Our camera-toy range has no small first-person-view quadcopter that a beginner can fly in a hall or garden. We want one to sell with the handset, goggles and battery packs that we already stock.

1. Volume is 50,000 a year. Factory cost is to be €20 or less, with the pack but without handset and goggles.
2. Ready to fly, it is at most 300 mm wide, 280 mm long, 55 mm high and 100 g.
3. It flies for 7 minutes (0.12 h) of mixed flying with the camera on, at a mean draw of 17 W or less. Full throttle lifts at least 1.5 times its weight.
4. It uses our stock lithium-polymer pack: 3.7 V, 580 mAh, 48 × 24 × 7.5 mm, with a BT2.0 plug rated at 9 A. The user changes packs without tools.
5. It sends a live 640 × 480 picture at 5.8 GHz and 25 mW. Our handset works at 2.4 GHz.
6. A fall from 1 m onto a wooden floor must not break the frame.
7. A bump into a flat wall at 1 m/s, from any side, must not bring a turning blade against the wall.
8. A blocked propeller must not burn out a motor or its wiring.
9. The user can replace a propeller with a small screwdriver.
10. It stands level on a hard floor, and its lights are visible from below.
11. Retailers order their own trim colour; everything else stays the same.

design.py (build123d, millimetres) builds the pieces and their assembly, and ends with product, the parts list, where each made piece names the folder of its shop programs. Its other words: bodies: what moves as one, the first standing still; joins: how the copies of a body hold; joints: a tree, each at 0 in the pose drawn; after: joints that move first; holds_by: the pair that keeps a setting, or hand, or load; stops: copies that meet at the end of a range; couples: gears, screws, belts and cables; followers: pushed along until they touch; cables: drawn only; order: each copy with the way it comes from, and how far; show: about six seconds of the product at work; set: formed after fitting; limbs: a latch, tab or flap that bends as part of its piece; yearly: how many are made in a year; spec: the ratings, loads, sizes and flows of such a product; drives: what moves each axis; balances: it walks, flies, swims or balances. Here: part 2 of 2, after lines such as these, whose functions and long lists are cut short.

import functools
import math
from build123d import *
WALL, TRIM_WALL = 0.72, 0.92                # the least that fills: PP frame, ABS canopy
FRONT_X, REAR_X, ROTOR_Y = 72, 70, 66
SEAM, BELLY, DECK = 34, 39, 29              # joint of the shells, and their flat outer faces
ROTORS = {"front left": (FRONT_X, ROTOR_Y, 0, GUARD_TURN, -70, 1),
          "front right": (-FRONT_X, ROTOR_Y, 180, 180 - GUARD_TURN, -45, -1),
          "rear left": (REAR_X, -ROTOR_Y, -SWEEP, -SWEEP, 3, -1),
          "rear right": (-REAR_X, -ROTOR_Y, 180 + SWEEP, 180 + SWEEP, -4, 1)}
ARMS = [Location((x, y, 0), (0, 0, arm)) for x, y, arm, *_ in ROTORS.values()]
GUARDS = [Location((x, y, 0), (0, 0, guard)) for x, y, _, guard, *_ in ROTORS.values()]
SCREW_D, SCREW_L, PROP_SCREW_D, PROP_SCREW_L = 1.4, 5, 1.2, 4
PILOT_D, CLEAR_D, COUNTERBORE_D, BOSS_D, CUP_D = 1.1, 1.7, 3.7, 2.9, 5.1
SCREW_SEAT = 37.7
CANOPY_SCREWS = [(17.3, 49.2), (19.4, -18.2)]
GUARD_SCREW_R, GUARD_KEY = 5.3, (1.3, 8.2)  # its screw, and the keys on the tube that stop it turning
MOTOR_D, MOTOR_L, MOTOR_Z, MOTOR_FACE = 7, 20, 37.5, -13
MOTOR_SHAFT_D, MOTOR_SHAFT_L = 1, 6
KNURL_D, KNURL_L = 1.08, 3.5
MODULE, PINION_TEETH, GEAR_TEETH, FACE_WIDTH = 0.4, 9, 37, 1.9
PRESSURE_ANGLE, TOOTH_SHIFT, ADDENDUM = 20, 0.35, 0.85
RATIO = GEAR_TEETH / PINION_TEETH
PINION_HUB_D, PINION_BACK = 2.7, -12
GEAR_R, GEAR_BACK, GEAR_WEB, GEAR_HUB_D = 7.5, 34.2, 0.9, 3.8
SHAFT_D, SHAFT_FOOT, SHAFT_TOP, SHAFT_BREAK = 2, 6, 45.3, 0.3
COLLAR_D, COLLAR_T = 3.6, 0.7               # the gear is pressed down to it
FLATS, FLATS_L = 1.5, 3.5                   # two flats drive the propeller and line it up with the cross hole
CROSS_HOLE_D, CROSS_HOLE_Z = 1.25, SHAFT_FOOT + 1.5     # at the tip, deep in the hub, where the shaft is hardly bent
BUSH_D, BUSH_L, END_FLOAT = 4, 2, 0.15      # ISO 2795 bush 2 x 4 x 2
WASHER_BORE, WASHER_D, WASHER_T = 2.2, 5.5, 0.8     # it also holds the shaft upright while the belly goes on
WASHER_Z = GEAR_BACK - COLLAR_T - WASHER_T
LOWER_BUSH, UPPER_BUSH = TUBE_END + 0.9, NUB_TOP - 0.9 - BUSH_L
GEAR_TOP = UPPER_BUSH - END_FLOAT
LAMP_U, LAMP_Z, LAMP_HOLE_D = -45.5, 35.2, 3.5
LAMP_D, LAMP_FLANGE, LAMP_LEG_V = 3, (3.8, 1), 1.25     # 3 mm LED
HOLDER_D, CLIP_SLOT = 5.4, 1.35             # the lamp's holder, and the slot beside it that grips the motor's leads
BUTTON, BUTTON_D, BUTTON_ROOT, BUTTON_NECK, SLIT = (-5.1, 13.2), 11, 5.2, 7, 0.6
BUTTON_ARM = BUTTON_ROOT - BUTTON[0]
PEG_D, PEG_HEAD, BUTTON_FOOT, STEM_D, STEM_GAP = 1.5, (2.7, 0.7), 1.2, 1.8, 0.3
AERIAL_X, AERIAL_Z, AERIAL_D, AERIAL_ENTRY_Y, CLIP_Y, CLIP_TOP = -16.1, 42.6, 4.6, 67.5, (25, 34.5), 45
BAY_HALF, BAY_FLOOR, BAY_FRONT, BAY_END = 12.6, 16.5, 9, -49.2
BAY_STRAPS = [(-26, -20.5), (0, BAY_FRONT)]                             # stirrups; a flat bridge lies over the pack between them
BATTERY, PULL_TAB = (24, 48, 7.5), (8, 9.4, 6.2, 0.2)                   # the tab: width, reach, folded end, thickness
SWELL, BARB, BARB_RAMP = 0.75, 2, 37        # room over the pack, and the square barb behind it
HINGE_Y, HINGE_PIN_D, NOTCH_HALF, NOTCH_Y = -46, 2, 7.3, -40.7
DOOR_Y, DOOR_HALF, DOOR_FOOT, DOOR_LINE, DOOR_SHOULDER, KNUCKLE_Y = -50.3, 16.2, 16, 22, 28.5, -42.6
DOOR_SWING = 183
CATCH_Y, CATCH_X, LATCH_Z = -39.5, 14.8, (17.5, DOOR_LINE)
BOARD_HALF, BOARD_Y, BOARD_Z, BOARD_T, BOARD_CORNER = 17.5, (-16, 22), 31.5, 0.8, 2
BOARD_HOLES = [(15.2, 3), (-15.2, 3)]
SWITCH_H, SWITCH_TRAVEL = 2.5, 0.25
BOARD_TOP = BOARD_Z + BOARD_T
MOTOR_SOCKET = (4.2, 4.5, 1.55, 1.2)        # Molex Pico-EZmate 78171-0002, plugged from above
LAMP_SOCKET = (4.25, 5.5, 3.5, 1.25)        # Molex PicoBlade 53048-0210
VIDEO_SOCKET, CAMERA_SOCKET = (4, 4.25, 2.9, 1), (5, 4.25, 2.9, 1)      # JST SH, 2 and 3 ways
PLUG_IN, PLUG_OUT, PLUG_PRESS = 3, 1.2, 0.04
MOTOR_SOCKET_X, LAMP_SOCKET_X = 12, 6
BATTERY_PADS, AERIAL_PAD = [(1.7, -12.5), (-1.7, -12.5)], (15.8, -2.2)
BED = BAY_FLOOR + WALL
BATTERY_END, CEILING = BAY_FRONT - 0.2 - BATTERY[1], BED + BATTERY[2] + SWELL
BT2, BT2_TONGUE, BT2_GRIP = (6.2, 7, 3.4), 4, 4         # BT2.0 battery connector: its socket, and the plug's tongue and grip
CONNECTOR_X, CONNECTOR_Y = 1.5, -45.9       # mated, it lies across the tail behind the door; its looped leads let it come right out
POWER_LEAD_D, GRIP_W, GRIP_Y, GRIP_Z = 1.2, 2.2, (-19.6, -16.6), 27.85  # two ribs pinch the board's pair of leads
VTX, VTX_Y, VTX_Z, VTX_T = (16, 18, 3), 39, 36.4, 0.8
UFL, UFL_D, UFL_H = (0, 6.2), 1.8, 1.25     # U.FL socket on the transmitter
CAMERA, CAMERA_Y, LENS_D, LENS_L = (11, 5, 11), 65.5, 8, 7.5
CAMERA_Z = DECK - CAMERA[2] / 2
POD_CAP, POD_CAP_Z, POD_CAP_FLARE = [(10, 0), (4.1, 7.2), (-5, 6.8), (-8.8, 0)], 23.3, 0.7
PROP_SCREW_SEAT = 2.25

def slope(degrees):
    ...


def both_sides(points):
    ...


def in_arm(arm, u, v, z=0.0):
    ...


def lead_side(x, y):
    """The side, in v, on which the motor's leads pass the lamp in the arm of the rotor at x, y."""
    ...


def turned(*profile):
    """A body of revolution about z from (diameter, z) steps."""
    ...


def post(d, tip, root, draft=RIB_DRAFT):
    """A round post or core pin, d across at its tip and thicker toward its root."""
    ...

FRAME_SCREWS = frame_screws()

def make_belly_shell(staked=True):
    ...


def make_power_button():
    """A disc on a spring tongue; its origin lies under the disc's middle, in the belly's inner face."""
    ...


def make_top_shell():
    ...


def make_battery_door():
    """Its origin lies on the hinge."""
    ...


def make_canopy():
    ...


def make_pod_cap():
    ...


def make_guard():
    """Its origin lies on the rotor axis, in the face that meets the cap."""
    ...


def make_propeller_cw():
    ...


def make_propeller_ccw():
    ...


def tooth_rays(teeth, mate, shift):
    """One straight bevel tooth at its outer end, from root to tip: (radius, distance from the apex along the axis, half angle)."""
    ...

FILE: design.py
def make_pinion():
    """Along z from the apex of the pair; a gap faces -x, toward the gear."""
    rays, big = tooth_rays(PINION_TEETH, GEAR_TEETH, TOOTH_SHIFT), MODULE * GEAR_TEETH / 2
    with BuildPart() as pinion:
        for z in (big - FACE_WIDTH, big):
            with BuildSketch(Plane.XY.offset(z)):
                with BuildLine():
                    at = lambda k, ray, side: Vector(ray[0] * z / ray[1], 0).rotate(Axis.Z, k * 360 / PINION_TEETH + side * math.degrees(ray[2]))
                    for k in range(PINION_TEETH):
                        for side in (-1, 1):
                            Line(at(k, rays[0], side), at(k, rays[1], side))
                            ThreePointArc(*(at(k, ray, side) for ray in rays[1:]))
                        Line(at(k, rays[3], -1), at(k, rays[3], 1))
                        Line(at(k, rays[0], 1), at(k + 1, rays[0], -1))
                make_face()
        loft(ruled=True)
        add(post(PINION_HUB_D - 0.1, -PINION_BACK, big))
        bore = MOTOR_SHAFT_D - 0.01
        add(turned((bore + 0.4, -PINION_BACK), (bore, -PINION_BACK - 0.3), (bore, -MOTOR_FACE - MOTOR_SHAFT_L)), mode=Mode.SUBTRACT)
    return pinion.part


def make_bevel_gear():
    """Its origin is the apex of the pair; its teeth face +z, and one points to -x."""
    rays, big = tooth_rays(GEAR_TEETH, PINION_TEETH, -TOOTH_SHIFT), MODULE * GEAR_TEETH / 2
    small, root = big - FACE_WIDTH, -rays[0][1] / rays[0][0]
    back, top = GEAR_BACK - MOTOR_Z, GEAR_TOP - MOTOR_Z
    with BuildPart() as tooth:
        for x in (small + 0.05, big):
            with BuildSketch(Plane.YZ.offset(x)):
                with BuildLine():
                    at = lambda ray, side: (side * x * math.tan(ray[2]), -x * ray[1] / ray[0] / math.cos(ray[2]))
                    sunk = lambda side: (at(rays[0], side)[0], at(rays[0], side)[1] - 0.1)
                    for side in (-1, 1):
                        Line(sunk(side), at(rays[1], side))
                        ThreePointArc(*(at(ray, side) for ray in rays[1:]))
                    Line(at(rays[3], -1), at(rays[3], 1))
                    Line(sunk(-1), sunk(1))
                make_face()
        loft(ruled=True)
    with BuildPart() as gear:
        with BuildSketch(Plane.XZ):
            with BuildLine():
                hub, bore, web = GEAR_HUB_D / 2, SHAFT_D / 2 - 0.03, back + GEAR_WEB
                Polyline((bore + 0.25, back), (GEAR_R, back), (GEAR_R, GEAR_R * root), (small, small * root), (small - 0.3, web), (hub + 0.3, web), (hub, web + 0.3),
                         (hub - 0.1, top - 0.3), (hub - 0.3, top), (bore, top), (bore, back + 0.3), close=True)
            make_face()
        revolve(axis=Axis.Z)
        with PolarLocations(0, GEAR_TEETH, 180):
            add(tooth.part)
        with BuildSketch(Plane.XY.offset(back)):
            with PolarLocations(3.7, 6):
                Circle(1.1)
        extrude(amount=GEAR_WEB + 0.1, mode=Mode.SUBTRACT)
    return gear.part


def shaft_profile():
    """(diameter, z) from the propeller's end."""
    length, seat, end = SHAFT_TOP - SHAFT_FOOT, GEAR_BACK - SHAFT_FOOT, SHAFT_D - 2 * SHAFT_BREAK
    return [(end, 0), (SHAFT_D, SHAFT_BREAK), (SHAFT_D, seat - COLLAR_T), (COLLAR_D, seat - COLLAR_T), (COLLAR_D, seat), (SHAFT_D, seat),
            (SHAFT_D, length - SHAFT_BREAK), (end, length)]


def make_rotor_shaft():
    with BuildPart() as shaft:
        add(turned(*shaft_profile()))
        with BuildSketch():
            with GridLocations(1, FLATS + 1, 1, 2):
                Rectangle(SHAFT_D, 1)
        extrude(amount=FLATS_L, mode=Mode.SUBTRACT)
        with BuildSketch(Plane.XZ):
            with Locations((0, CROSS_HOLE_Z - SHAFT_FOOT)):
                Circle(CROSS_HOLE_D / 2)
        extrude(amount=SHAFT_D, both=True, mode=Mode.SUBTRACT)
    return shaft.part


# ---------------------------------------------------------------- flight board
def make_flight_board():
    with BuildPart() as board:
        with BuildSketch():
            with Locations((0, sum(BOARD_Y) / 2)):
                RectangleRounded(2 * BOARD_HALF, BOARD_Y[1] - BOARD_Y[0], BOARD_CORNER)
            with Locations(*BOARD_HOLES):
                Circle(CLEAR_D / 2, mode=Mode.SUBTRACT)
        extrude(amount=BOARD_T)
    return board.part


# ---------------------------------------------------------------- bought parts
def tapping_screw(d, length):
    """Pan head with a cross recess."""
    with BuildPart() as screw:
        add(turned((0.2 * d, -length), (d, -length + 0.8 * d), (d, 0), (1.9 * d, 0), (1.9 * d, 0.48 * d), (1.3 * d, 0.83 * d)))
        with BuildSketch(Plane.XY.offset(0.83 * d)):
            Rectangle(1.05 * d, 0.25 * d)
            Rectangle(0.25 * d, 1.05 * d)
        extrude(amount=-0.45 * d, mode=Mode.SUBTRACT)
    return screw.part


def make_screw():
    return tapping_screw(SCREW_D, SCREW_L)


def make_propeller_screw():
    return tapping_screw(PROP_SCREW_D, PROP_SCREW_L)


def make_bush():
    with BuildPart() as bush:
        with BuildSketch():
            Circle(BUSH_D / 2)
            Circle(SHAFT_D / 2 + 0.02, mode=Mode.SUBTRACT)
        extrude(amount=BUSH_L)
        chamfer(bush.edges().filter_by(GeomType.CIRCLE), 0.2)
    return bush.part


def make_thrust_washer():
    with BuildPart() as washer:
        with BuildSketch():
            Circle(WASHER_D / 2)
            Circle(WASHER_BORE / 2, mode=Mode.SUBTRACT)
        extrude(amount=WASHER_T)
        chamfer(washer.edges().filter_by(GeomType.CIRCLE), 0.1)
    return washer.part


def make_motor_can():
    """Along z, its face at z = 0: the drawn shell with the magnet inside, and the end cap with the brushes."""
    with BuildPart() as can:
        add(turned((MOTOR_D, -MOTOR_L), (MOTOR_D, -0.3), (MOTOR_D - 0.6, 0)))
        add(turned((MOTOR_D - 0.7, -MOTOR_L + 3), (MOTOR_D - 0.7, -1)), mode=Mode.SUBTRACT)
        add(turned((MOTOR_D - 2.2, -MOTOR_L + 6), (MOTOR_D - 2.2, -0.5)))
        add(turned((MOTOR_SHAFT_D + 0.06, 0), (MOTOR_SHAFT_D + 0.06, -MOTOR_L + 1)), mode=Mode.SUBTRACT)
    return can.part


def make_motor_armature():
    """The cup winding on its commutator and shaft."""
    with BuildPart() as armature:
        add(turned((2, -MOTOR_L + 3.1), (2, -MOTOR_L + 4.5), (MOTOR_D - 1, -MOTOR_L + 4.5), (MOTOR_D - 1, -1.5)))
        add(turned((MOTOR_D - 1.9, -MOTOR_L + 5.8), (MOTOR_D - 1.9, 0)), mode=Mode.SUBTRACT)
        add(turned((MOTOR_SHAFT_D, -MOTOR_L + 1.1), (MOTOR_SHAFT_D, MOTOR_SHAFT_L - 0.1), (MOTOR_SHAFT_D - 0.2, MOTOR_SHAFT_L)))
        with BuildSketch(Plane.XY.offset(MOTOR_SHAFT_L - 0.5)):     # straight knurl for the pinion
            with PolarLocations(KNURL_D / 2 - 0.12, 8):
                RegularPolygon(0.12, 4)
        extrude(amount=-KNURL_L)
    return armature.part


def make_lamp():
    with BuildPart() as lamp:
        add(turned((LAMP_FLANGE[0], 0), LAMP_FLANGE, (LAMP_D, LAMP_FLANGE[1]), (LAMP_D, 3.7)))
        with Locations((0, 0, 3.7)):
            Sphere(LAMP_D / 2)
        with GridLocations(2 * LAMP_LEG_V, 1, 2, 1):
            Box(0.5, 0.5, 4, align=(Align.CENTER, Align.CENTER, Align.MAX))
    return lamp.part


def make_battery():
    width, reach, fold, tape = PULL_TAB
    with BuildPart() as pack:
        Box(*BATTERY, align=(Align.CENTER, Align.MAX, Align.MIN))
        fillet(pack.edges().filter_by(Axis.Y), 2)
        with Locations((0, -BATTERY[1] - reach, BT2[2] + 0.6)):     # pull tab of tape, folded up by the door
            Box(width, reach, tape, align=(Align.CENTER, Align.MIN, Align.MIN))
            Box(width, tape, fold, align=(Align.CENTER, Align.MIN, Align.MIN))
    return pack.part


def make_camera():
    """Along y from the back of its board."""
    with BuildPart() as camera:
        Box(*CAMERA, align=(Align.CENTER, Align.MIN, Align.CENTER))
        with Locations(Location((0, CAMERA[1], 0), (-90, 0, 0))):
            add(turned((LENS_D, 0), (LENS_D, LENS_L - 0.4), (LENS_D - 0.8, LENS_L), (LENS_D - 2.5, LENS_L), (2.5, LENS_L - 0.8)))
    return camera.part


def make_video_transmitter():
    """Its shield and the aerial's socket are on top, the camera's socket is under its front edge."""
    socket = side_socket(CAMERA_SOCKET)
    with BuildPart() as unit:
        Box(VTX[0], VTX[1], VTX_T, align=(Align.CENTER, Align.CENTER, Align.MIN))
        with Locations((0, -2)):
            Box(VTX[0] - 3, VTX[1] - 7, VTX[2], align=(Align.CENTER, Align.CENTER, Align.MIN))
        with Locations((*UFL, VTX_T)):
            Box(2.6, 2.6, 0.35, align=(Align.CENTER, Align.CENTER, Align.MIN))
            add(turned((UFL_D, 0), (UFL_D, UFL_H - 0.1), (UFL_D - 0.2, UFL_H)))
        with Locations(Location((0, VTX[1] / 2, 0), (0, 180, 0))):
            add(socket)
    return unit.part


def make_aerial_plug():
    """Its origin lies at the foot of its socket; the lead leaves toward +x."""
    with BuildPart() as plug:
        add(turned((UFL_D + 0.6, 0.35), (UFL_D + 0.6, 2.25)))
        with Locations((0, 0, 1.55)):
            Box(3, 1.5, 1.3, align=(Align.MIN, Align.CENTER, Align.CENTER))
        add(turned((UFL_D + 0.2, 0.35), (UFL_D, 0.5), (UFL_D, UFL_H)), mode=Mode.SUBTRACT)
    return plug.part


def make_video_aerial():
    """A sleeve dipole along y, with the elbow that goes down into the belly."""
    with BuildPart() as aerial:
        with Locations(Rot(-90, 0, 0)):
            add(turned((2.4, 4.5), (3, 8), (AERIAL_D - 0.2, 12), (AERIAL_D, 13), (AERIAL_D, 49), (3.4, 53), (2.3, 59), (2.2, AERIAL_ENTRY_Y - 2)))
        with BuildLine() as elbow:
            FilletPolyline((0, AERIAL_ENTRY_Y - 2.5, 0), (0, AERIAL_ENTRY_Y, 0), (0, AERIAL_ENTRY_Y, BELLY - WALL - AERIAL_Z), radius=1.8)
        with BuildSketch(Plane.XZ.offset(2.5 - AERIAL_ENTRY_Y)):
            Circle(1.05)
        sweep(path=elbow.line)
    return aerial.part


def make_aerial_tip():
    """The bare quarter wave at the end of the sleeve."""
    with BuildPart() as tip:
        with BuildLine() as path:
            FilletPolyline((0, 4.5), (0, 2), (1.3, -6), (4.4, -12), radius=8)
        with BuildSketch(Plane.XZ.offset(-4.5)):
            Circle(0.65)
        sweep(path=path.line)
    return tip.part


def make_control_aerial():
    """A quarter wave of insulated wire, standing on its pad and bent inward over the board."""
    with BuildPart() as wire:
        with BuildLine() as path:
            FilletPolyline((0, 0, 0), (0, 0, 4.6), (-27, 0, 4.6), radius=1.8)
        with BuildSketch():
            Circle(0.35)
        sweep(path=path.line)
    return wire.part


def side_socket(size):
    """Its mouth faces +y, at the origin."""
    width, depth, height, _ = size
    with BuildPart() as socket:
        Box(width, depth, height, align=(Align.CENTER, Align.MAX, Align.MIN))
        with Locations((0, 0, 0.5)):
            Box(width - 1, PLUG_IN, height - 1, align=(Align.CENTER, Align.MAX, Align.MIN), mode=Mode.SUBTRACT)
            Box(0.9, PLUG_IN, height - 0.7, align=(Align.CENTER, Align.MAX, Align.MIN), mode=Mode.SUBTRACT)     # keyway
    return socket.part


def side_plug(size):
    width, _, height, _ = size
    with BuildPart() as plug:
        with Locations((0, -PLUG_IN, 0.5)):
            Box(width - 1 + PLUG_PRESS, PLUG_IN + PLUG_OUT, height - 1, align=(Align.CENTER, Align.MIN, Align.MIN))
            Box(0.9, PLUG_IN + PLUG_OUT, height - 0.7, align=(Align.CENTER, Align.MIN, Align.MIN))              # key
    return plug.part


def make_socket():
    return side_socket(LAMP_SOCKET)


def make_plug():
    return side_plug(LAMP_SOCKET)


def make_video_socket():
    return side_socket(VIDEO_SOCKET)


def make_video_plug():
    return side_plug(VIDEO_SOCKET)


def make_camera_plug():
    return side_plug(CAMERA_SOCKET)


def make_motor_plug():
    """Its leads leave toward +y, at the origin; the two ears key it."""
    width, depth, height, _ = MOTOR_SOCKET
    with BuildPart() as plug:
        with BuildSketch(Plane.XY.offset(0.3)):
            Rectangle(width - 1.4, depth - 0.6, align=(Align.CENTER, Align.MAX))
            with Locations((0, -1.3)):
                Rectangle(width - 0.7, 1)
        extrude(amount=height - 0.3)
    return plug.part


def make_motor_socket():
    plug = make_motor_plug()
    with BuildPart() as socket:
        Box(*MOTOR_SOCKET[:3], align=(Align.CENTER, Align.MAX, Align.MIN))
        add(plug, mode=Mode.SUBTRACT)
    return socket.part


def battery_tongue():
    """Along +y from the origin; its two cut corners let it in one way up only."""
    with BuildPart() as tongue:
        with Locations((0, 0, 0.5)):
            Box(BT2[0] - 1, BT2_TONGUE, BT2[2] - 1, align=(Align.CENTER, Align.MIN, Align.MIN))
        chamfer(tongue.edges().filter_by(Axis.Y).group_by(Axis.Z)[-1], 0.9)
    return tongue.part


def make_battery_socket():
    """Its mouth faces -y, at the origin."""
    tongue = battery_tongue()
    with BuildPart() as socket:
        Box(*BT2, align=(Align.CENTER, Align.MIN, Align.MIN))
        add(tongue, mode=Mode.SUBTRACT)
    return socket.part


def make_battery_plug():
    tongue = battery_tongue()
    with BuildPart() as plug:
        Box(BT2[0], BT2_GRIP, BT2[2], align=(Align.CENTER, Align.MAX, Align.MIN))
        add(tongue)
    return plug.part


def make_power_switch():
    with BuildPart() as switch:
        Box(4.2, 3.2, SWITCH_H - 0.7, align=(Align.CENTER, Align.CENTER, Align.MIN))
        add(turned((2.06, 0.9), (2.06, SWITCH_H)), mode=Mode.SUBTRACT)
    return switch.part


def make_switch_plunger():
    return turned((2, 0.9 + SWITCH_TRAVEL), (2, SWITCH_H))


# ---------------------------------------------------------------- where things stand
def spinning(name, z=0.0):
    x, y, _, _, blades, _ = ROTORS[name]
    return Location((x, y, z), (0, 0, blades))


def rotors(spin):
    return [name for name, rotor in ROTORS.items() if rotor[5] == spin]


# The mesh lies inboard of the rotor's axis and on the propeller's side of the motor's. A rotor that turns about +z (clockwise from the canopy's side)
# so needs a motor that turns the negative way about its outward shaft: clockwise from the shaft's end, which red on plus and blue on minus give.
MOTOR_RATIO = {name: -RATIO * rotor[5] for name, rotor in ROTORS.items()}
MOTOR_HAND = {name: "CW" if ratio < 0 else "CCW" for name, ratio in MOTOR_RATIO.items()}
MOTOR_LEADS = {"CW": ("red", "blue"), "CCW": ("white", "black")}        # plus, minus


def motors(hand):
    return [name for name in ROTORS if MOTOR_HAND[name] == hand]


MOTORS = {name: arm * Location((MOTOR_FACE, 0, MOTOR_Z), (0, 90, 0)) for name, arm in zip(ROTORS, ARMS)}


def socket_at(x, y, back=0.0):
    """A socket that far behind the board's front or rear edge, on the side of the place x, y."""
    return Location((x, BOARD_Y[y > 0] - math.copysign(back, y), BOARD_TOP), (0, 0, 0 if y > 0 else 180))


def pin(socket, size, number):
    """Where the lead of that pin leaves a two-way socket's mouth; pin 1 is plus."""
    return (socket * Pos((1.5 - number) * size[3], 0, size[2] / 2)).position


MOTOR_SOCKETS = [socket_at(math.copysign(MOTOR_SOCKET_X, x), y, 0.3) for x, y, *_ in ROTORS.values()]
LAMP_SOCKETS = [socket_at(math.copysign(LAMP_SOCKET_X, x), y) for x, y, *_ in ROTORS.values()]
VIDEO_SOCKET_AT = socket_at(0, 1, 0.5)
CONNECTOR_AT = Location((CONNECTOR_X, CONNECTOR_Y, BED), (0, 0, 90))

if __name__ == "__main__":
    screw, bush, can, armature = make_screw(), make_bush(), make_motor_can(), make_motor_armature()
    cap, guard, shaft, gear, pinion, lamp = make_pod_cap(), make_guard(), make_rotor_shaft(), make_bevel_gear(), make_pinion(), make_lamp()
    cw, ccw, propeller_screw = make_propeller_cw(), make_propeller_ccw(), make_propeller_screw()
    socket, plug, motor_socket, motor_plug, washer = make_socket(), make_plug(), make_motor_socket(), make_motor_plug(), make_thrust_washer()
    assembly = Compound(children=[
        Location() * make_top_shell(),  # Top shell-1
        Location() * make_belly_shell(),  # Belly shell-1
        Location() * make_canopy(),  # Canopy-1
        Location((0, HINGE_Y, SEAM)) * make_battery_door(),  # Battery door-1
        Location((*BUTTON, BELLY - WALL)) * make_power_button(),  # Power button-1
        *[place * Pos(0, 0, POD_CAP_Z) * cap for place in GUARDS],  # Pod cap
        *[place * Pos(0, 0, POD_CAP_Z) * guard for place in GUARDS],  # Guard
        *[spinning(name) * cw for name in rotors(1)],  # Propeller CW
        *[spinning(name) * ccw for name in rotors(-1)],  # Propeller CCW
        *[spinning(name, SHAFT_FOOT) * shaft for name in ROTORS],  # Rotor shaft
        *[spinning(name, CROSS_HOLE_Z) * Location((0, PROP_SCREW_SEAT, 0), (-90, 0, 0)) * propeller_screw for name in ROTORS],  # Propeller screw
        *[arm * Pos(0, 0, MOTOR_Z) * gear for arm in ARMS],  # Bevel gear
        *[arm * Location((0, 0, MOTOR_Z), (0, -90, 0)) * pinion for arm in ARMS],  # Pinion
        *[arm * Pos(0, 0, z) * bush for z in (LOWER_BUSH, UPPER_BUSH) for arm in ARMS],  # Bush
        *[arm * Pos(0, 0, WASHER_Z) * washer for arm in ARMS],  # Thrust washer
        *[MOTORS[name] * can for name in motors("CW")],  # Motor CW
        *[MOTORS[name] * can for name in motors("CCW")],  # Motor CCW
        *[MOTORS[name] * armature for name in motors("CW")],  # Armature CW
        *[MOTORS[name] * armature for name in motors("CCW")],  # Armature CCW
        *[arm * Location((LAMP_U, 0, LAMP_Z), (0, 0, 90)) * lamp for arm in ARMS],  # Lamp
        Location((0, 0, BOARD_Z)) * make_flight_board(),  # Flight board-1
        Location((0, BAY_FRONT - 0.2, BED)) * make_battery(),  # Battery-1
        Location((0, CAMERA_Y, CAMERA_Z)) * make_camera(),  # Camera-1
        Location((0, VTX_Y, VTX_Z)) * make_video_transmitter(),  # Video transmitter-1
        Location((AERIAL_X, 0, AERIAL_Z)) * make_video_aerial(),  # Video aerial-1
        Location((AERIAL_X, 0, AERIAL_Z)) * make_aerial_tip(),  # Aerial tip-1
        Location((*AERIAL_PAD, BOARD_TOP)) * make_control_aerial(),  # Control aerial-1
        Location((*BUTTON, BOARD_TOP)) * make_power_switch(),  # Power switch-1
        Location((*BUTTON, BOARD_TOP)) * make_switch_plunger(),  # Switch plunger-1
        *[place * socket for place in LAMP_SOCKETS],  # Socket
        *[place * plug for place in LAMP_SOCKETS],  # Plug
        *[place * motor_socket for place in MOTOR_SOCKETS],  # Motor socket
        *[place * motor_plug for place in MOTOR_SOCKETS],  # Motor plug
        VIDEO_SOCKET_AT * make_video_socket(),  # Video socket-1
        VIDEO_SOCKET_AT * make_video_plug(),  # Video plug-1
        Location((0, VTX_Y + VTX[1] / 2, VTX_Z), (0, 180, 0)) * make_camera_plug(),  # Camera plug-1
        Location((UFL[0], VTX_Y + UFL[1], VTX_Z + VTX_T)) * make_aerial_plug(),  # Aerial plug-1
        CONNECTOR_AT * make_battery_socket(),  # Battery socket-1
        CONNECTOR_AT * make_battery_plug(),  # Battery plug-1
        *[place * Pos(0, 0, SCREW_SEAT) * screw for place in FRAME_SCREWS],  # Frame screw
        *[Location((x, y, DECK + WALL)) * screw for x, y in both_sides(CANOPY_SCREWS)],  # Canopy screw
        *[Location((x, y, BOARD_Z + BOARD_T)) * screw for x, y in BOARD_HOLES],  # Board screw
        *[place * Location((GUARD_SCREW_R, 0, POD_CAP_Z - 1), (180, 0, 0)) * screw for place in GUARDS],  # Guard screw
    ])


# ---------------------------------------------------------------- wiring
UP, DOWN = (0, 0, 1), (0, 0, -1)


def lead(d, colour, corners):
    """A wire from corner to corner, bent round each at a radius of three diameters."""
    spots = [Vector(p) for p in corners]
    ways = [(b - a).normalized() for a, b in zip(spots, spots[1:])]
    through = [(spots[0], ways[0])]
    for spot, before, after in zip(spots[1:], ways, ways[1:]):
        reach = 3 * d * slope(before.get_angle(after) / 2)
        through += [(spot - before * reach, before), (spot + after * reach, after)]
    return {"d": d, "finish": f"{colour} plastic", "through": [["frame", list(p), list(way)] for p, way in (*through, (spots[-1], ways[-1]))]}


def arm_leads():
    """Two leads to each motor and two to each lamp, from their plugs along the arm; red or white starts on pin 1."""
    leads, low = [], LAMP_Z - 3.7
    for (name, (x, y, *_)), arm, motor_socket, lamp_socket in zip(ROTORS.items(), ARMS, MOTOR_SOCKETS, LAMP_SOCKETS):
        side, fore, v = math.copysign(1, x), math.copysign(1, y), lead_side(x, y)
        for number, motor_colour, lamp_colour in zip((1, 2), MOTOR_LEADS[MOTOR_HAND[name]], ("red", "black")):
            m, p = pin(motor_socket, MOTOR_SOCKET, number), pin(lamp_socket, LAMP_SOCKET, number) + Vector(0, fore * PLUG_OUT)
            k = math.copysign(1, abs(m.X) - MOTOR_SOCKET_X)     # 1 on the outer pin
            clip, leg = v * (HOLDER_D / 2 + CLIP_SLOT / 2 + k * CLIP_SLOT / 4), v * k * LAMP_LEG_V
            if fore > 0:
                motor = [(m.X, 56 - k / 4, m.Z), (m.X + side * 4, ROTOR_Y + side * clip, m.Z)]
                lamp = [(p.X, 26, p.Z), (p.X - side * 2, 34, low), (p.X - side * 2, ROTOR_Y + side * leg, low)]
            else:
                motor = [(m.X, -24.5 + k / 2, m.Z), in_arm(arm, LAMP_U - 11 - k / 5, clip, m.Z)]
                lamp = [(p.X, -21, p.Z), (p.X, -27 + k / 2, low), in_arm(arm, LAMP_U - 8, leg, low)]
            end = MOTOR_FACE - MOTOR_L
            motor += [in_arm(arm, LAMP_U + 3.5, clip, m.Z), in_arm(arm, end - 2.5, 1.6 * v * k, MOTOR_Z), in_arm(arm, end, 1.6 * v * k, MOTOR_Z)]
            leads += [lead(0.7, motor_colour, [m, *motor]), lead(0.6, lamp_colour, [p, *lamp, in_arm(arm, LAMP_U - 0.25, leg, low)])]
    return leads


def body_leads():
    """Battery to plug, socket to board, board to transmitter, camera to transmitter, transmitter to aerial."""
    leads, z, loop = [], BED + BT2[2] / 2, 3 * POWER_LEAD_D + 0.05
    for number, ((x, y), colour) in enumerate(zip(BATTERY_PADS, ("red", "black")), 1):
        k = math.copysign(1, x)
        pin_y, right, left, grip_x = CONNECTOR_Y - k, CONNECTOR_X + BT2_GRIP, CONNECTOR_X - BT2[1], k * GRIP_W / 4
        pack_x, upper_y, upper_z = -8 - 1.5 * k, BATTERY_END - 2.9 - 0.7 * k, z + 6.1
        pack = [(pack_x, BATTERY_END, upper_z - 1.8), (pack_x + 2.6, upper_y, upper_z - 0.8), (right + loop, upper_y + 1.6, upper_z), (right + loop, pin_y, z), (right, pin_y, z)]
        pigtail = [(left, pin_y, z), (left - loop, pin_y, z), (left - loop, pin_y + 1.2, z + 7.6), (5.5 + 0.7 * k, pin_y + 3.2, z + 7.9),
                   *((u + 0.7 * k, v + 0.7 * k * turn, GRIP_Z) for u, v, turn in ((5, -34, 1), (-7.5, -32.6, 1), (-6, -25, -0.7))),
                   (grip_x, -22.5 - 0.4 * k, GRIP_Z), (grip_x, GRIP_Y[1], GRIP_Z), (x, y, GRIP_Z), (x, y, BOARD_Z)]
        p = pin(VIDEO_SOCKET_AT, VIDEO_SOCKET, number) + Vector(0, PLUG_OUT)
        video = [p, (p.X, 26, p.Z), (p.X, 31, DECK + 2), (p.X, VTX_Y + 1, DECK + 2), (p.X, VTX_Y + 1, VTX_Z)]
        leads += [lead(POWER_LEAD_D, colour, pack), lead(POWER_LEAD_D, colour, pigtail), lead(0.7, colour, video)]
    z = VTX_Z - CAMERA_SOCKET[2] / 2
    for x, colour in ((1, "red"), (0, "yellow"), (-1, "black")):
        leads.append(lead(0.6, colour, [(x, CAMERA_Y, CAMERA_Z), (x, 55, CAMERA_Z), (x, 58, z), (x, VTX_Y + VTX[1] / 2 + PLUG_OUT, z)]))
    # The coaxial lead lies in a loop, long enough to be plugged in with the belly lying beside the frame.
    y, z = VTX_Y + UFL[1], VTX_Z + VTX_T + 1.55
    coax = [(UFL[0] + 3, y, z), (7, y, z), (13, y + 2, 35.2), (11.5, 73, 35.2), (-8, 70, 34.5), (AERIAL_X, AERIAL_ENTRY_Y, 34.5), (AERIAL_X, AERIAL_ENTRY_Y, BELLY - WALL)]
    return [*leads, lead(1.13, "black", coax)]


# ---------------------------------------------------------------- product
def copies(piece, count):
    return [f"{piece}-{k + 1}" for k in range(count)]


def propeller_of(name):
    """A propeller's CW and CCW are seen from the canopy's side."""
    spin = ROTORS[name][5]
    return f"Propeller {'CW' if spin > 0 else 'CCW'}-{rotors(spin).index(name) + 1}"


def motor_of(name, part="Motor"):
    """A motor's CW and CCW are seen from its shaft's end."""
    hand = MOTOR_HAND[name]
    return f"{part} {hand}-{motors(hand).index(name) + 1}"


NUMBERED = [(k + 1, name) for k, name in enumerate(ROTORS)]
ARM_WAYS = {name: list(Vector(1, 0).rotate(Axis.Z, rotor[2])) for name, rotor in ROTORS.items()}
MOTOR_OHMS, MOTOR_LIMIT = 0.84, 2           # the winding, and the amperes to which the board holds it
MOTOR_NAME = f"coreless DC motor 7 x 20, 3.7 V, {MOTOR_OHMS} ohm, 45000 rpm, knurled shaft, "
CW_MOTOR, CCW_MOTOR = (MOTOR_NAME + way for way in ("clockwise, red (plus) and blue leads", "anticlockwise, white (plus) and black leads"))
SCREW = {"bought": f"TAPPING {SCREW_D}x{SCREW_L}", "finish": "nickel"}
AERIAL = "5.8 GHz sleeve dipole aerial with coaxial lead"
SWITCH = "tactile push switch 4.2 x 3.2 x 2.5, 2.6 N, 12 V 50 mA"
LAMP_CONNECTOR = "polarised 2-way connector Molex PicoBlade 1.25 mm, 1 A"
MOTOR_CONNECTOR = "polarised 2-way connector Molex Pico-EZmate 1.2 mm, 3 A"
VIDEO_CONNECTOR = "polarised 2-way connector JST SH 1 mm, 1 A"
BATTERY_CONNECTOR = "polarised 2-way battery connector BT2.0, 9 A, 15 A in bursts"
NYLON = {"material": "PA6", "finish": "white plastic"}
BUTTON_PRESS, LATCH_LIFT = round(math.degrees((STEM_GAP + SWITCH_TRAVEL) / (BUTTON_ARM - 1.1)), 1), 10
TONGUE_PRESS = round(math.degrees((BARB + 0.3) / (BAY_STRAPS[0][0] - BATTERY_END)))
BOARD_PARTS = [*copies("Socket", 4), *copies("Motor socket", 4), "Video socket-1", "Power switch-1", "Control aerial-1"]

product = {
    "name": "Geared FPV quadcopter",
    "yearly": 50000,
    "balances": True,
    "pieces": {
        "Top shell": {"folder": "top_shell", "material": "PP", "finish": "#26282b plastic"},
        "Belly shell": {"folder": "belly_shell", "material": "PP", "finish": "#26282b plastic", "set": True},
        "Battery door": {"folder": "battery_door", "material": "PP", "finish": "#26282b plastic"},
        "Power button": {"folder": "power_button", "material": "PP", "finish": "#26282b plastic"},
        "Canopy": {"folder": "canopy", "material": "ABS", "finish": "#a8142a plastic"},
        "Pod cap": {"folder": "pod_cap", "material": "ABS", "finish": "#a8142a plastic"},
        "Guard": {"folder": "guard", "material": "PP", "finish": "#1c1d1f plastic"},
        "Propeller CW": {"folder": "propeller_cw", "material": "PP", "finish": "#e2e3f4 plastic"},
        "Propeller CCW": {"folder": "propeller_ccw", "material": "PP", "finish": "#e2e3f4 plastic"},
        "Bevel gear": {"folder": "bevel_gear", "material": "acetal (POM)", "finish": "black plastic"},
        "Pinion": {"folder": "pinion", "material": "PA6", "finish": "black plastic"},
        "Rotor shaft": {"folder": "rotor_shaft", "material": "stainless steel 304", "finish": "stainless steel"},

        "Flight board": {"folder": "flight_board", "material": "FR4", "finish": "green"},
        "Bush": {"bought": "oil-filled sintered bronze bush 2 x 4 x 2", "material": "sintered bronze", "finish": "bronze", "grams": 0.12},
        "Thrust washer": {"bought": "oil-filled sintered bronze thrust washer 2.2 x 5.5 x 0.8", "material": "sintered bronze", "finish": "bronze", "grams": 0.1},
        "Motor CW": {"bought": CW_MOTOR, "material": "steel", "finish": "nickel", "grams": 2.5},
        "Armature CW": {"bought": CW_MOTOR, "material": "copper", "finish": "copper", "grams": 0.6},
        "Motor CCW": {"bought": CCW_MOTOR, "material": "steel", "finish": "nickel", "grams": 2.5},
        "Armature CCW": {"bought": CCW_MOTOR, "material": "copper", "finish": "copper", "grams": 0.6},
        "Lamp": {"bought": "LED 3", "finish": "light grey plastic", "grams": 0.1},
        "Battery": {"bought": "lithium-polymer pack 3.7 V 580 mAh 25C with protection circuit, thermistor and pull tab", "finish": "aluminium", "grams": 14},
        "Battery plug": {"bought": BATTERY_CONNECTOR, **NYLON, "grams": 0.25},
        "Battery socket": {"bought": BATTERY_CONNECTOR, **NYLON, "grams": 0.25},
        "Camera": {"bought": "CMOS camera module 640 x 480, 3.7 V 0.2 W, with M6 lens", "finish": "black plastic", "grams": 1.2},
        "Video transmitter": {"bought": "5.8 GHz 25 mW video transmitter module, 3.7 V 0.7 W, with U.FL and JST SH sockets", "finish": "tin", "grams": 1.2},
        "Video aerial": {"bought": AERIAL, "finish": "#2a2d33 plastic", "grams": 0.9},
        "Aerial tip": {"bought": AERIAL, "finish": "white plastic", "grams": 0.04},
        "Control aerial": {"bought": "2.4 GHz wire aerial 31 mm", "material": "copper", "finish": "grey plastic", "grams": 0.04},
        "Power switch": {"bought": SWITCH, "finish": "steel", "grams": 0.06},
        "Switch plunger": {"bought": SWITCH, "finish": "black plastic", "grams": 0.01},
        "Socket": {"bought": LAMP_CONNECTOR + ", socket", **NYLON, "grams": 0.06},
        "Plug": {"bought": LAMP_CONNECTOR + ", plug", **NYLON, "grams": 0.03},
        "Motor socket": {"bought": MOTOR_CONNECTOR + ", socket", "material": "PA6", "finish": "black plastic", "grams": 0.04},
        "Motor plug": {"bought": MOTOR_CONNECTOR + ", plug", "material": "PA6", "finish": "black plastic", "grams": 0.02},
        "Video socket": {"bought": VIDEO_CONNECTOR + ", socket", **NYLON, "grams": 0.06},
        "Video plug": {"bought": VIDEO_CONNECTOR + ", plug", **NYLON, "grams": 0.02},
        "Camera plug": {"bought": "polarised 3-way connector JST SH 1 mm, 1 A, plug", **NYLON, "grams": 0.03},
        "Aerial plug": {"bought": "U.FL plug for 1.13 mm coaxial lead", "material": "phosphor bronze", "finish": "gold", "grams": 0.04},
        "Frame screw": SCREW, "Canopy screw": SCREW, "Board screw": SCREW, "Guard screw": SCREW,
        "Propeller screw": {"bought": f"TAPPING {PROP_SCREW_D}x{PROP_SCREW_L}", "finish": "nickel"},
    },
    "bodies": {
        "frame": ["Top shell-1", "Belly shell-1"],
        "door": ["Battery door-1"],
        "plunger": ["Switch plunger-1"],
        **{f"{name} rotor": [propeller_of(name), f"Rotor shaft-{k}", f"Bevel gear-{k}", f"Propeller screw-{k}"] for k, name in NUMBERED},
        **{f"{name} motor": [motor_of(name, "Armature"), f"Pinion-{k}"] for k, name in NUMBERED},
    },
    "joins": [
        *([f"Bush-{k}", "Top shell-1", "press"] for k, _ in NUMBERED),
        *([f"Bush-{k + 4}", "Belly shell-1", "press"] for k, _ in NUMBERED),
        *([f"Bevel gear-{k}", f"Rotor shaft-{k}", "press"] for k, _ in NUMBERED),
        *([f"Pinion-{k}", motor_of(name, "Armature"), "press"] for k, name in NUMBERED),
        *([f"Thrust washer-{k}", "Top shell-1", "press"] for k, _ in NUMBERED),
        *([lamp, "Top shell-1", "press"] for lamp in copies("Lamp", 4)),
        *([part, "Flight board-1", "solder"] for part in BOARD_PARTS),
        # The plugs hold by their contacts and friction locks, and pull out by hand
        *([f"{plug}-{k}", f"{socket}-{k}", "press"] for plug, socket in (("Plug", "Socket"), ("Motor plug", "Motor socket")) for k, _ in NUMBERED),
        ["Video plug-1", "Video socket-1", "press"],
        *([plug, "Video transmitter-1", "press"] for plug in ("Camera plug-1", "Aerial plug-1")),
        ["Belly shell-1", "Power button-1", "stake"],
        ["Video aerial-1", "Belly shell-1", "snap"],
        ["Battery-1", "Top shell-1", "snap"],
        ["Battery socket-1", "Top shell-1", "rests"],           # it hangs on its stiff leads and the door shuts it in
    ],
    "joints": [
        *({"name": f"{name} rotor", "type": "hinge", "on": "frame", "moves": f"{name} rotor", "at": [x, y, MOTOR_Z], "axis": [0, 0, spin]}
          for name, (x, y, *_, spin) in ROTORS.items()),
        *({"name": f"{name} motor", "type": "hinge", "on": "frame", "moves": f"{name} motor", "at": list(MOTORS[name].position), "axis": ARM_WAYS[name]} for name in ROTORS),
        # Both fingers hold the door; nobody lifts them, their slanted faces cam out when it is pulled
        {"name": "door", "type": "hinge", "on": "frame", "moves": "door", "at": [0, HINGE_Y, SEAM], "axis": [-1, 0, 0], "range": [0, DOOR_SWING],
         "after": {"left latch": LATCH_LIFT, "right latch": LATCH_LIFT}, "holds_by": ["left latch", "Top shell-1"]},
        {"name": "switch", "type": "slide", "on": "frame", "moves": "plunger", "at": [*BUTTON, BOARD_TOP], "axis": [0, 0, -1], "range": [0, SWITCH_TRAVEL]},
    ],
    "limbs": [
        {"name": "power button", "of": "Power button-1", "at": [BUTTON_ROOT - 1.1, BUTTON[1], BELLY - WALL / 2], "axis": [0, -1, 0], "range": [0, BUTTON_PRESS],
         "box": [[-BUTTON_D, -BUTTON_D, -5], [BUTTON_ARM - 1.1, BUTTON_D, 2]]},
        *({"name": f"{name} latch", "of": "Battery door-1", "at": [side * (DOOR_HALF - 0.7), HINGE_Y - 0.4, sum(LATCH_Z) / 2], "axis": [0, 0, -side], "range": [0, LATCH_LIFT],
           "box": [[min(side * 13.5, side * 17), -0.4, LATCH_Z[0] - SEAM - 0.5], [max(side * 13.5, side * 17), 10, LATCH_Z[1] - SEAM + 0.5]]} for name, side in (("left", 1), ("right", -1))),
        {"name": "pack release", "of": "Top shell-1", "at": [0, BAY_STRAPS[0][0] - 0.1, BAY_FLOOR + WALL / 2], "axis": [1, 0, 0], "range": [0, TONGUE_PRESS],
         "box": [[-NOTCH_HALF, BAY_END - 1, BAY_FLOOR - 1], [NOTCH_HALF, BAY_STRAPS[0][0] - 0.1, BED + BARB + 1]], "after": {"door": 90},
         "with": ["Battery socket-1", "Battery plug-1"]},
    ],
    "followers": [{"joint": "switch", "between": ["Switch plunger-1", "power button"], "toward": -1}],
    "stops": [{"joint": "door", "at": 0, "between": ["Battery door-1", "Top shell-1"]}, {"joint": "door", "at": DOOR_SWING, "between": ["Battery door-1", "Belly shell-1"]}],
    "couples": [{"follows": f"{name} motor", "drive": f"{name} rotor", "ratio": MOTOR_RATIO[name], "between": [f"Pinion-{k}", f"Bevel gear-{k}"]} for k, name in NUMBERED],
    # Each motor gives 0.8 mN m at 1.2 A and 1.4 mN m at 2 A; the bevel pair passes 90% of it.
    # Hover takes 2.1 mN m at 5300 rpm and 0.85 A; full throttle gives 7200 rpm at 1.5 A, and lifts 1.8 times the weight.
    "drives": [{"joint": f"{name} rotor", "by": [motor_of(name), motor_of(name, "Armature")], "rated": 0.0029, "peak": 0.0051, "speed": 43000, "brake": False} for name in ROTORS],
    # Rails: VBAT, 3.7 V from the pack, 2.7 A in hover, 6.3 A at full throttle and 8 A peak, by the battery connector and two 22 AWG leads to J1 and J11.
    #   VSW, 3.7 V 0.3 A, from VBAT through Q5, which the power button latches on and the controller lets go.
    #   +3V3, 40 mA, from VSW by U4: controller U1, gyroscope and accelerometer U2 in one chip, receiver U3 with its wire aerial, barometer U5.
    # Motors: VBAT and the low-side switches Q1 to Q4, by J2 to J5 (3 A) and a pair of leads in each arm. A held motor would draw 4.4 A:
    #   U1 reads each motor's shunt, R18 to R21, in every pulse, and shortens the pulses to hold the mean to 2 A.
    # Lamps: 6 mA each from VSW and the low-side switch Q7, by J6 to J9 and a second pair in each arm.
    # Video: VSW by J10 to the transmitter; the camera's three leads and the aerial's coaxial lead plug into that.
    # Stop: there is no stop button. U1 cuts the drives at a press of the power button, a lost link, or when a shunt shows a stall for 0.3 s;
    #   without +3V3, Q1 to Q4 are pulled off.
    # Tilt: U1 reads it from U2 and holds it to 8 degrees in flight, so that the guards still lead the blades at a wall.
    "cables": [*arm_leads(), *body_leads()],
    "order": [
        {"put": ["Top shell-1"]},
        {"put": copies("Bush", 4), "from": UP, "travel": 25},
        {"put": copies("Thrust washer", 4), "from": UP, "travel": 8},
        {"put": ["Camera-1"], "from": DOWN, "travel": 15},
        {"put": ["Canopy-1"], "from": DOWN, "travel": 25},
        {"put": copies("Canopy screw", 4), "from": UP, "travel": 15},
        {"group": "board", "steps": [{"put": ["Flight board-1"]}, {"put": [*BOARD_PARTS, "Switch plunger-1"], "from": UP, "travel": 8}]},
        {"put": ["@board"], "from": UP, "travel": 12},
        {"put": copies("Board screw", 2), "from": UP, "travel": 12},
        {"put": ["Video transmitter-1", *copies("Lamp", 4)], "from": UP, "travel": 10},
        *({"put": [plug], "path": [[0, math.copysign(PLUG_IN + 0.5, place.position.Y), 0], [0, 0, 10]]}
          for plug, place in (*zip(copies("Plug", 4), LAMP_SOCKETS), ("Video plug-1", VIDEO_SOCKET_AT), ("Camera plug-1", VIDEO_SOCKET_AT))),
        *(step for k, name in NUMBERED for step in (
            {"group": f"{name} shaft", "steps": [{"put": [f"Rotor shaft-{k}"]}, {"put": [f"Bevel gear-{k}"], "from": UP, "travel": 12}]},
            {"put": [f"@{name} shaft"], "from": UP, "travel": 35},
            {"group": f"{name} motor", "steps": [{"put": [motor_of(name), motor_of(name, "Armature")]}, {"put": [f"Pinion-{k}"], "from": ARM_WAYS[name], "travel": 8}]},
            {"put": [f"@{name} motor"], "from": UP, "travel": 10})),
        {"put": copies("Motor plug", 4), "from": UP, "travel": 8},
        # The user fits the battery last, through the open door; here it goes in before the door is hung
        {"put": ["Battery-1"], "from": [0, -1, 0], "travel": 75},
        {"put": ["Battery socket-1", "Battery plug-1"], "from": [0, -1, 0], "travel": 30},
        {"put": ["Battery door-1"], "path": [[0, 0, 1], [0, -25, 0]]},
        {"group": "belly", "steps": [{"put": ["Belly shell-1"]}, {"put": copies("Bush", 8)[4:], "from": DOWN, "travel": 12},
                                     {"put": ["Power button-1"], "from": DOWN, "travel": 8},
                                     {"put": ["Video aerial-1", "Aerial tip-1"], "from": UP, "travel": 10}]},
        {"put": ["Aerial plug-1"], "from": UP, "travel": 6},
        {"put": ["@belly"], "from": UP, "travel": 15},
        {"put": copies("Frame screw", len(FRAME_SCREWS)), "from": UP, "travel": 15},
        {"put": copies("Pod cap", 4), "from": DOWN, "travel": 22},
        {"put": copies("Guard", 4), "from": DOWN, "travel": 16},
        {"put": copies("Guard screw", 4), "from": DOWN, "travel": 20},
        {"put": [propeller_of(name) for name in ROTORS], "from": DOWN, "travel": 10},
        *({"put": [f"Propeller screw-{k}"], "from": list(Vector(0, 1).rotate(Axis.Z, ROTORS[name][4])), "travel": 6} for k, name in NUMBERED),
    ],
    "show": [
        {"move": {"left latch": LATCH_LIFT, "right latch": LATCH_LIFT}, "seconds": 0.2},
        {"move": {"door": 80}, "seconds": 0.6},
        {"move": {"door": 0}, "seconds": 0.6},
        {"move": {"left latch": 0, "right latch": 0}, "seconds": 0.2},
        {"move": {"power button": BUTTON_PRESS}, "seconds": 0.2},
        {"move": {"power button": 0}, "light": True, "seconds": 0.2},
        {"move": {f"{name} rotor": 1080 for name in ROTORS}, "seconds": 2, "steady": True},                                            # all four lift
        {"move": {f"{name} rotor": 2160 if "rear" in name else 1800 for name in ROTORS}, "seconds": 1.2, "steady": True},              # pitch
        {"move": {f"{name} rotor": 3240 if ROTORS[name][5] > 0 else 2880 for name in ROTORS}, "seconds": 1.2, "steady": True},         # yaw
    ],
    "spec": {"grams": 75, "volts": 3.7, "watts": 17, "run_hours": 0.12},
}
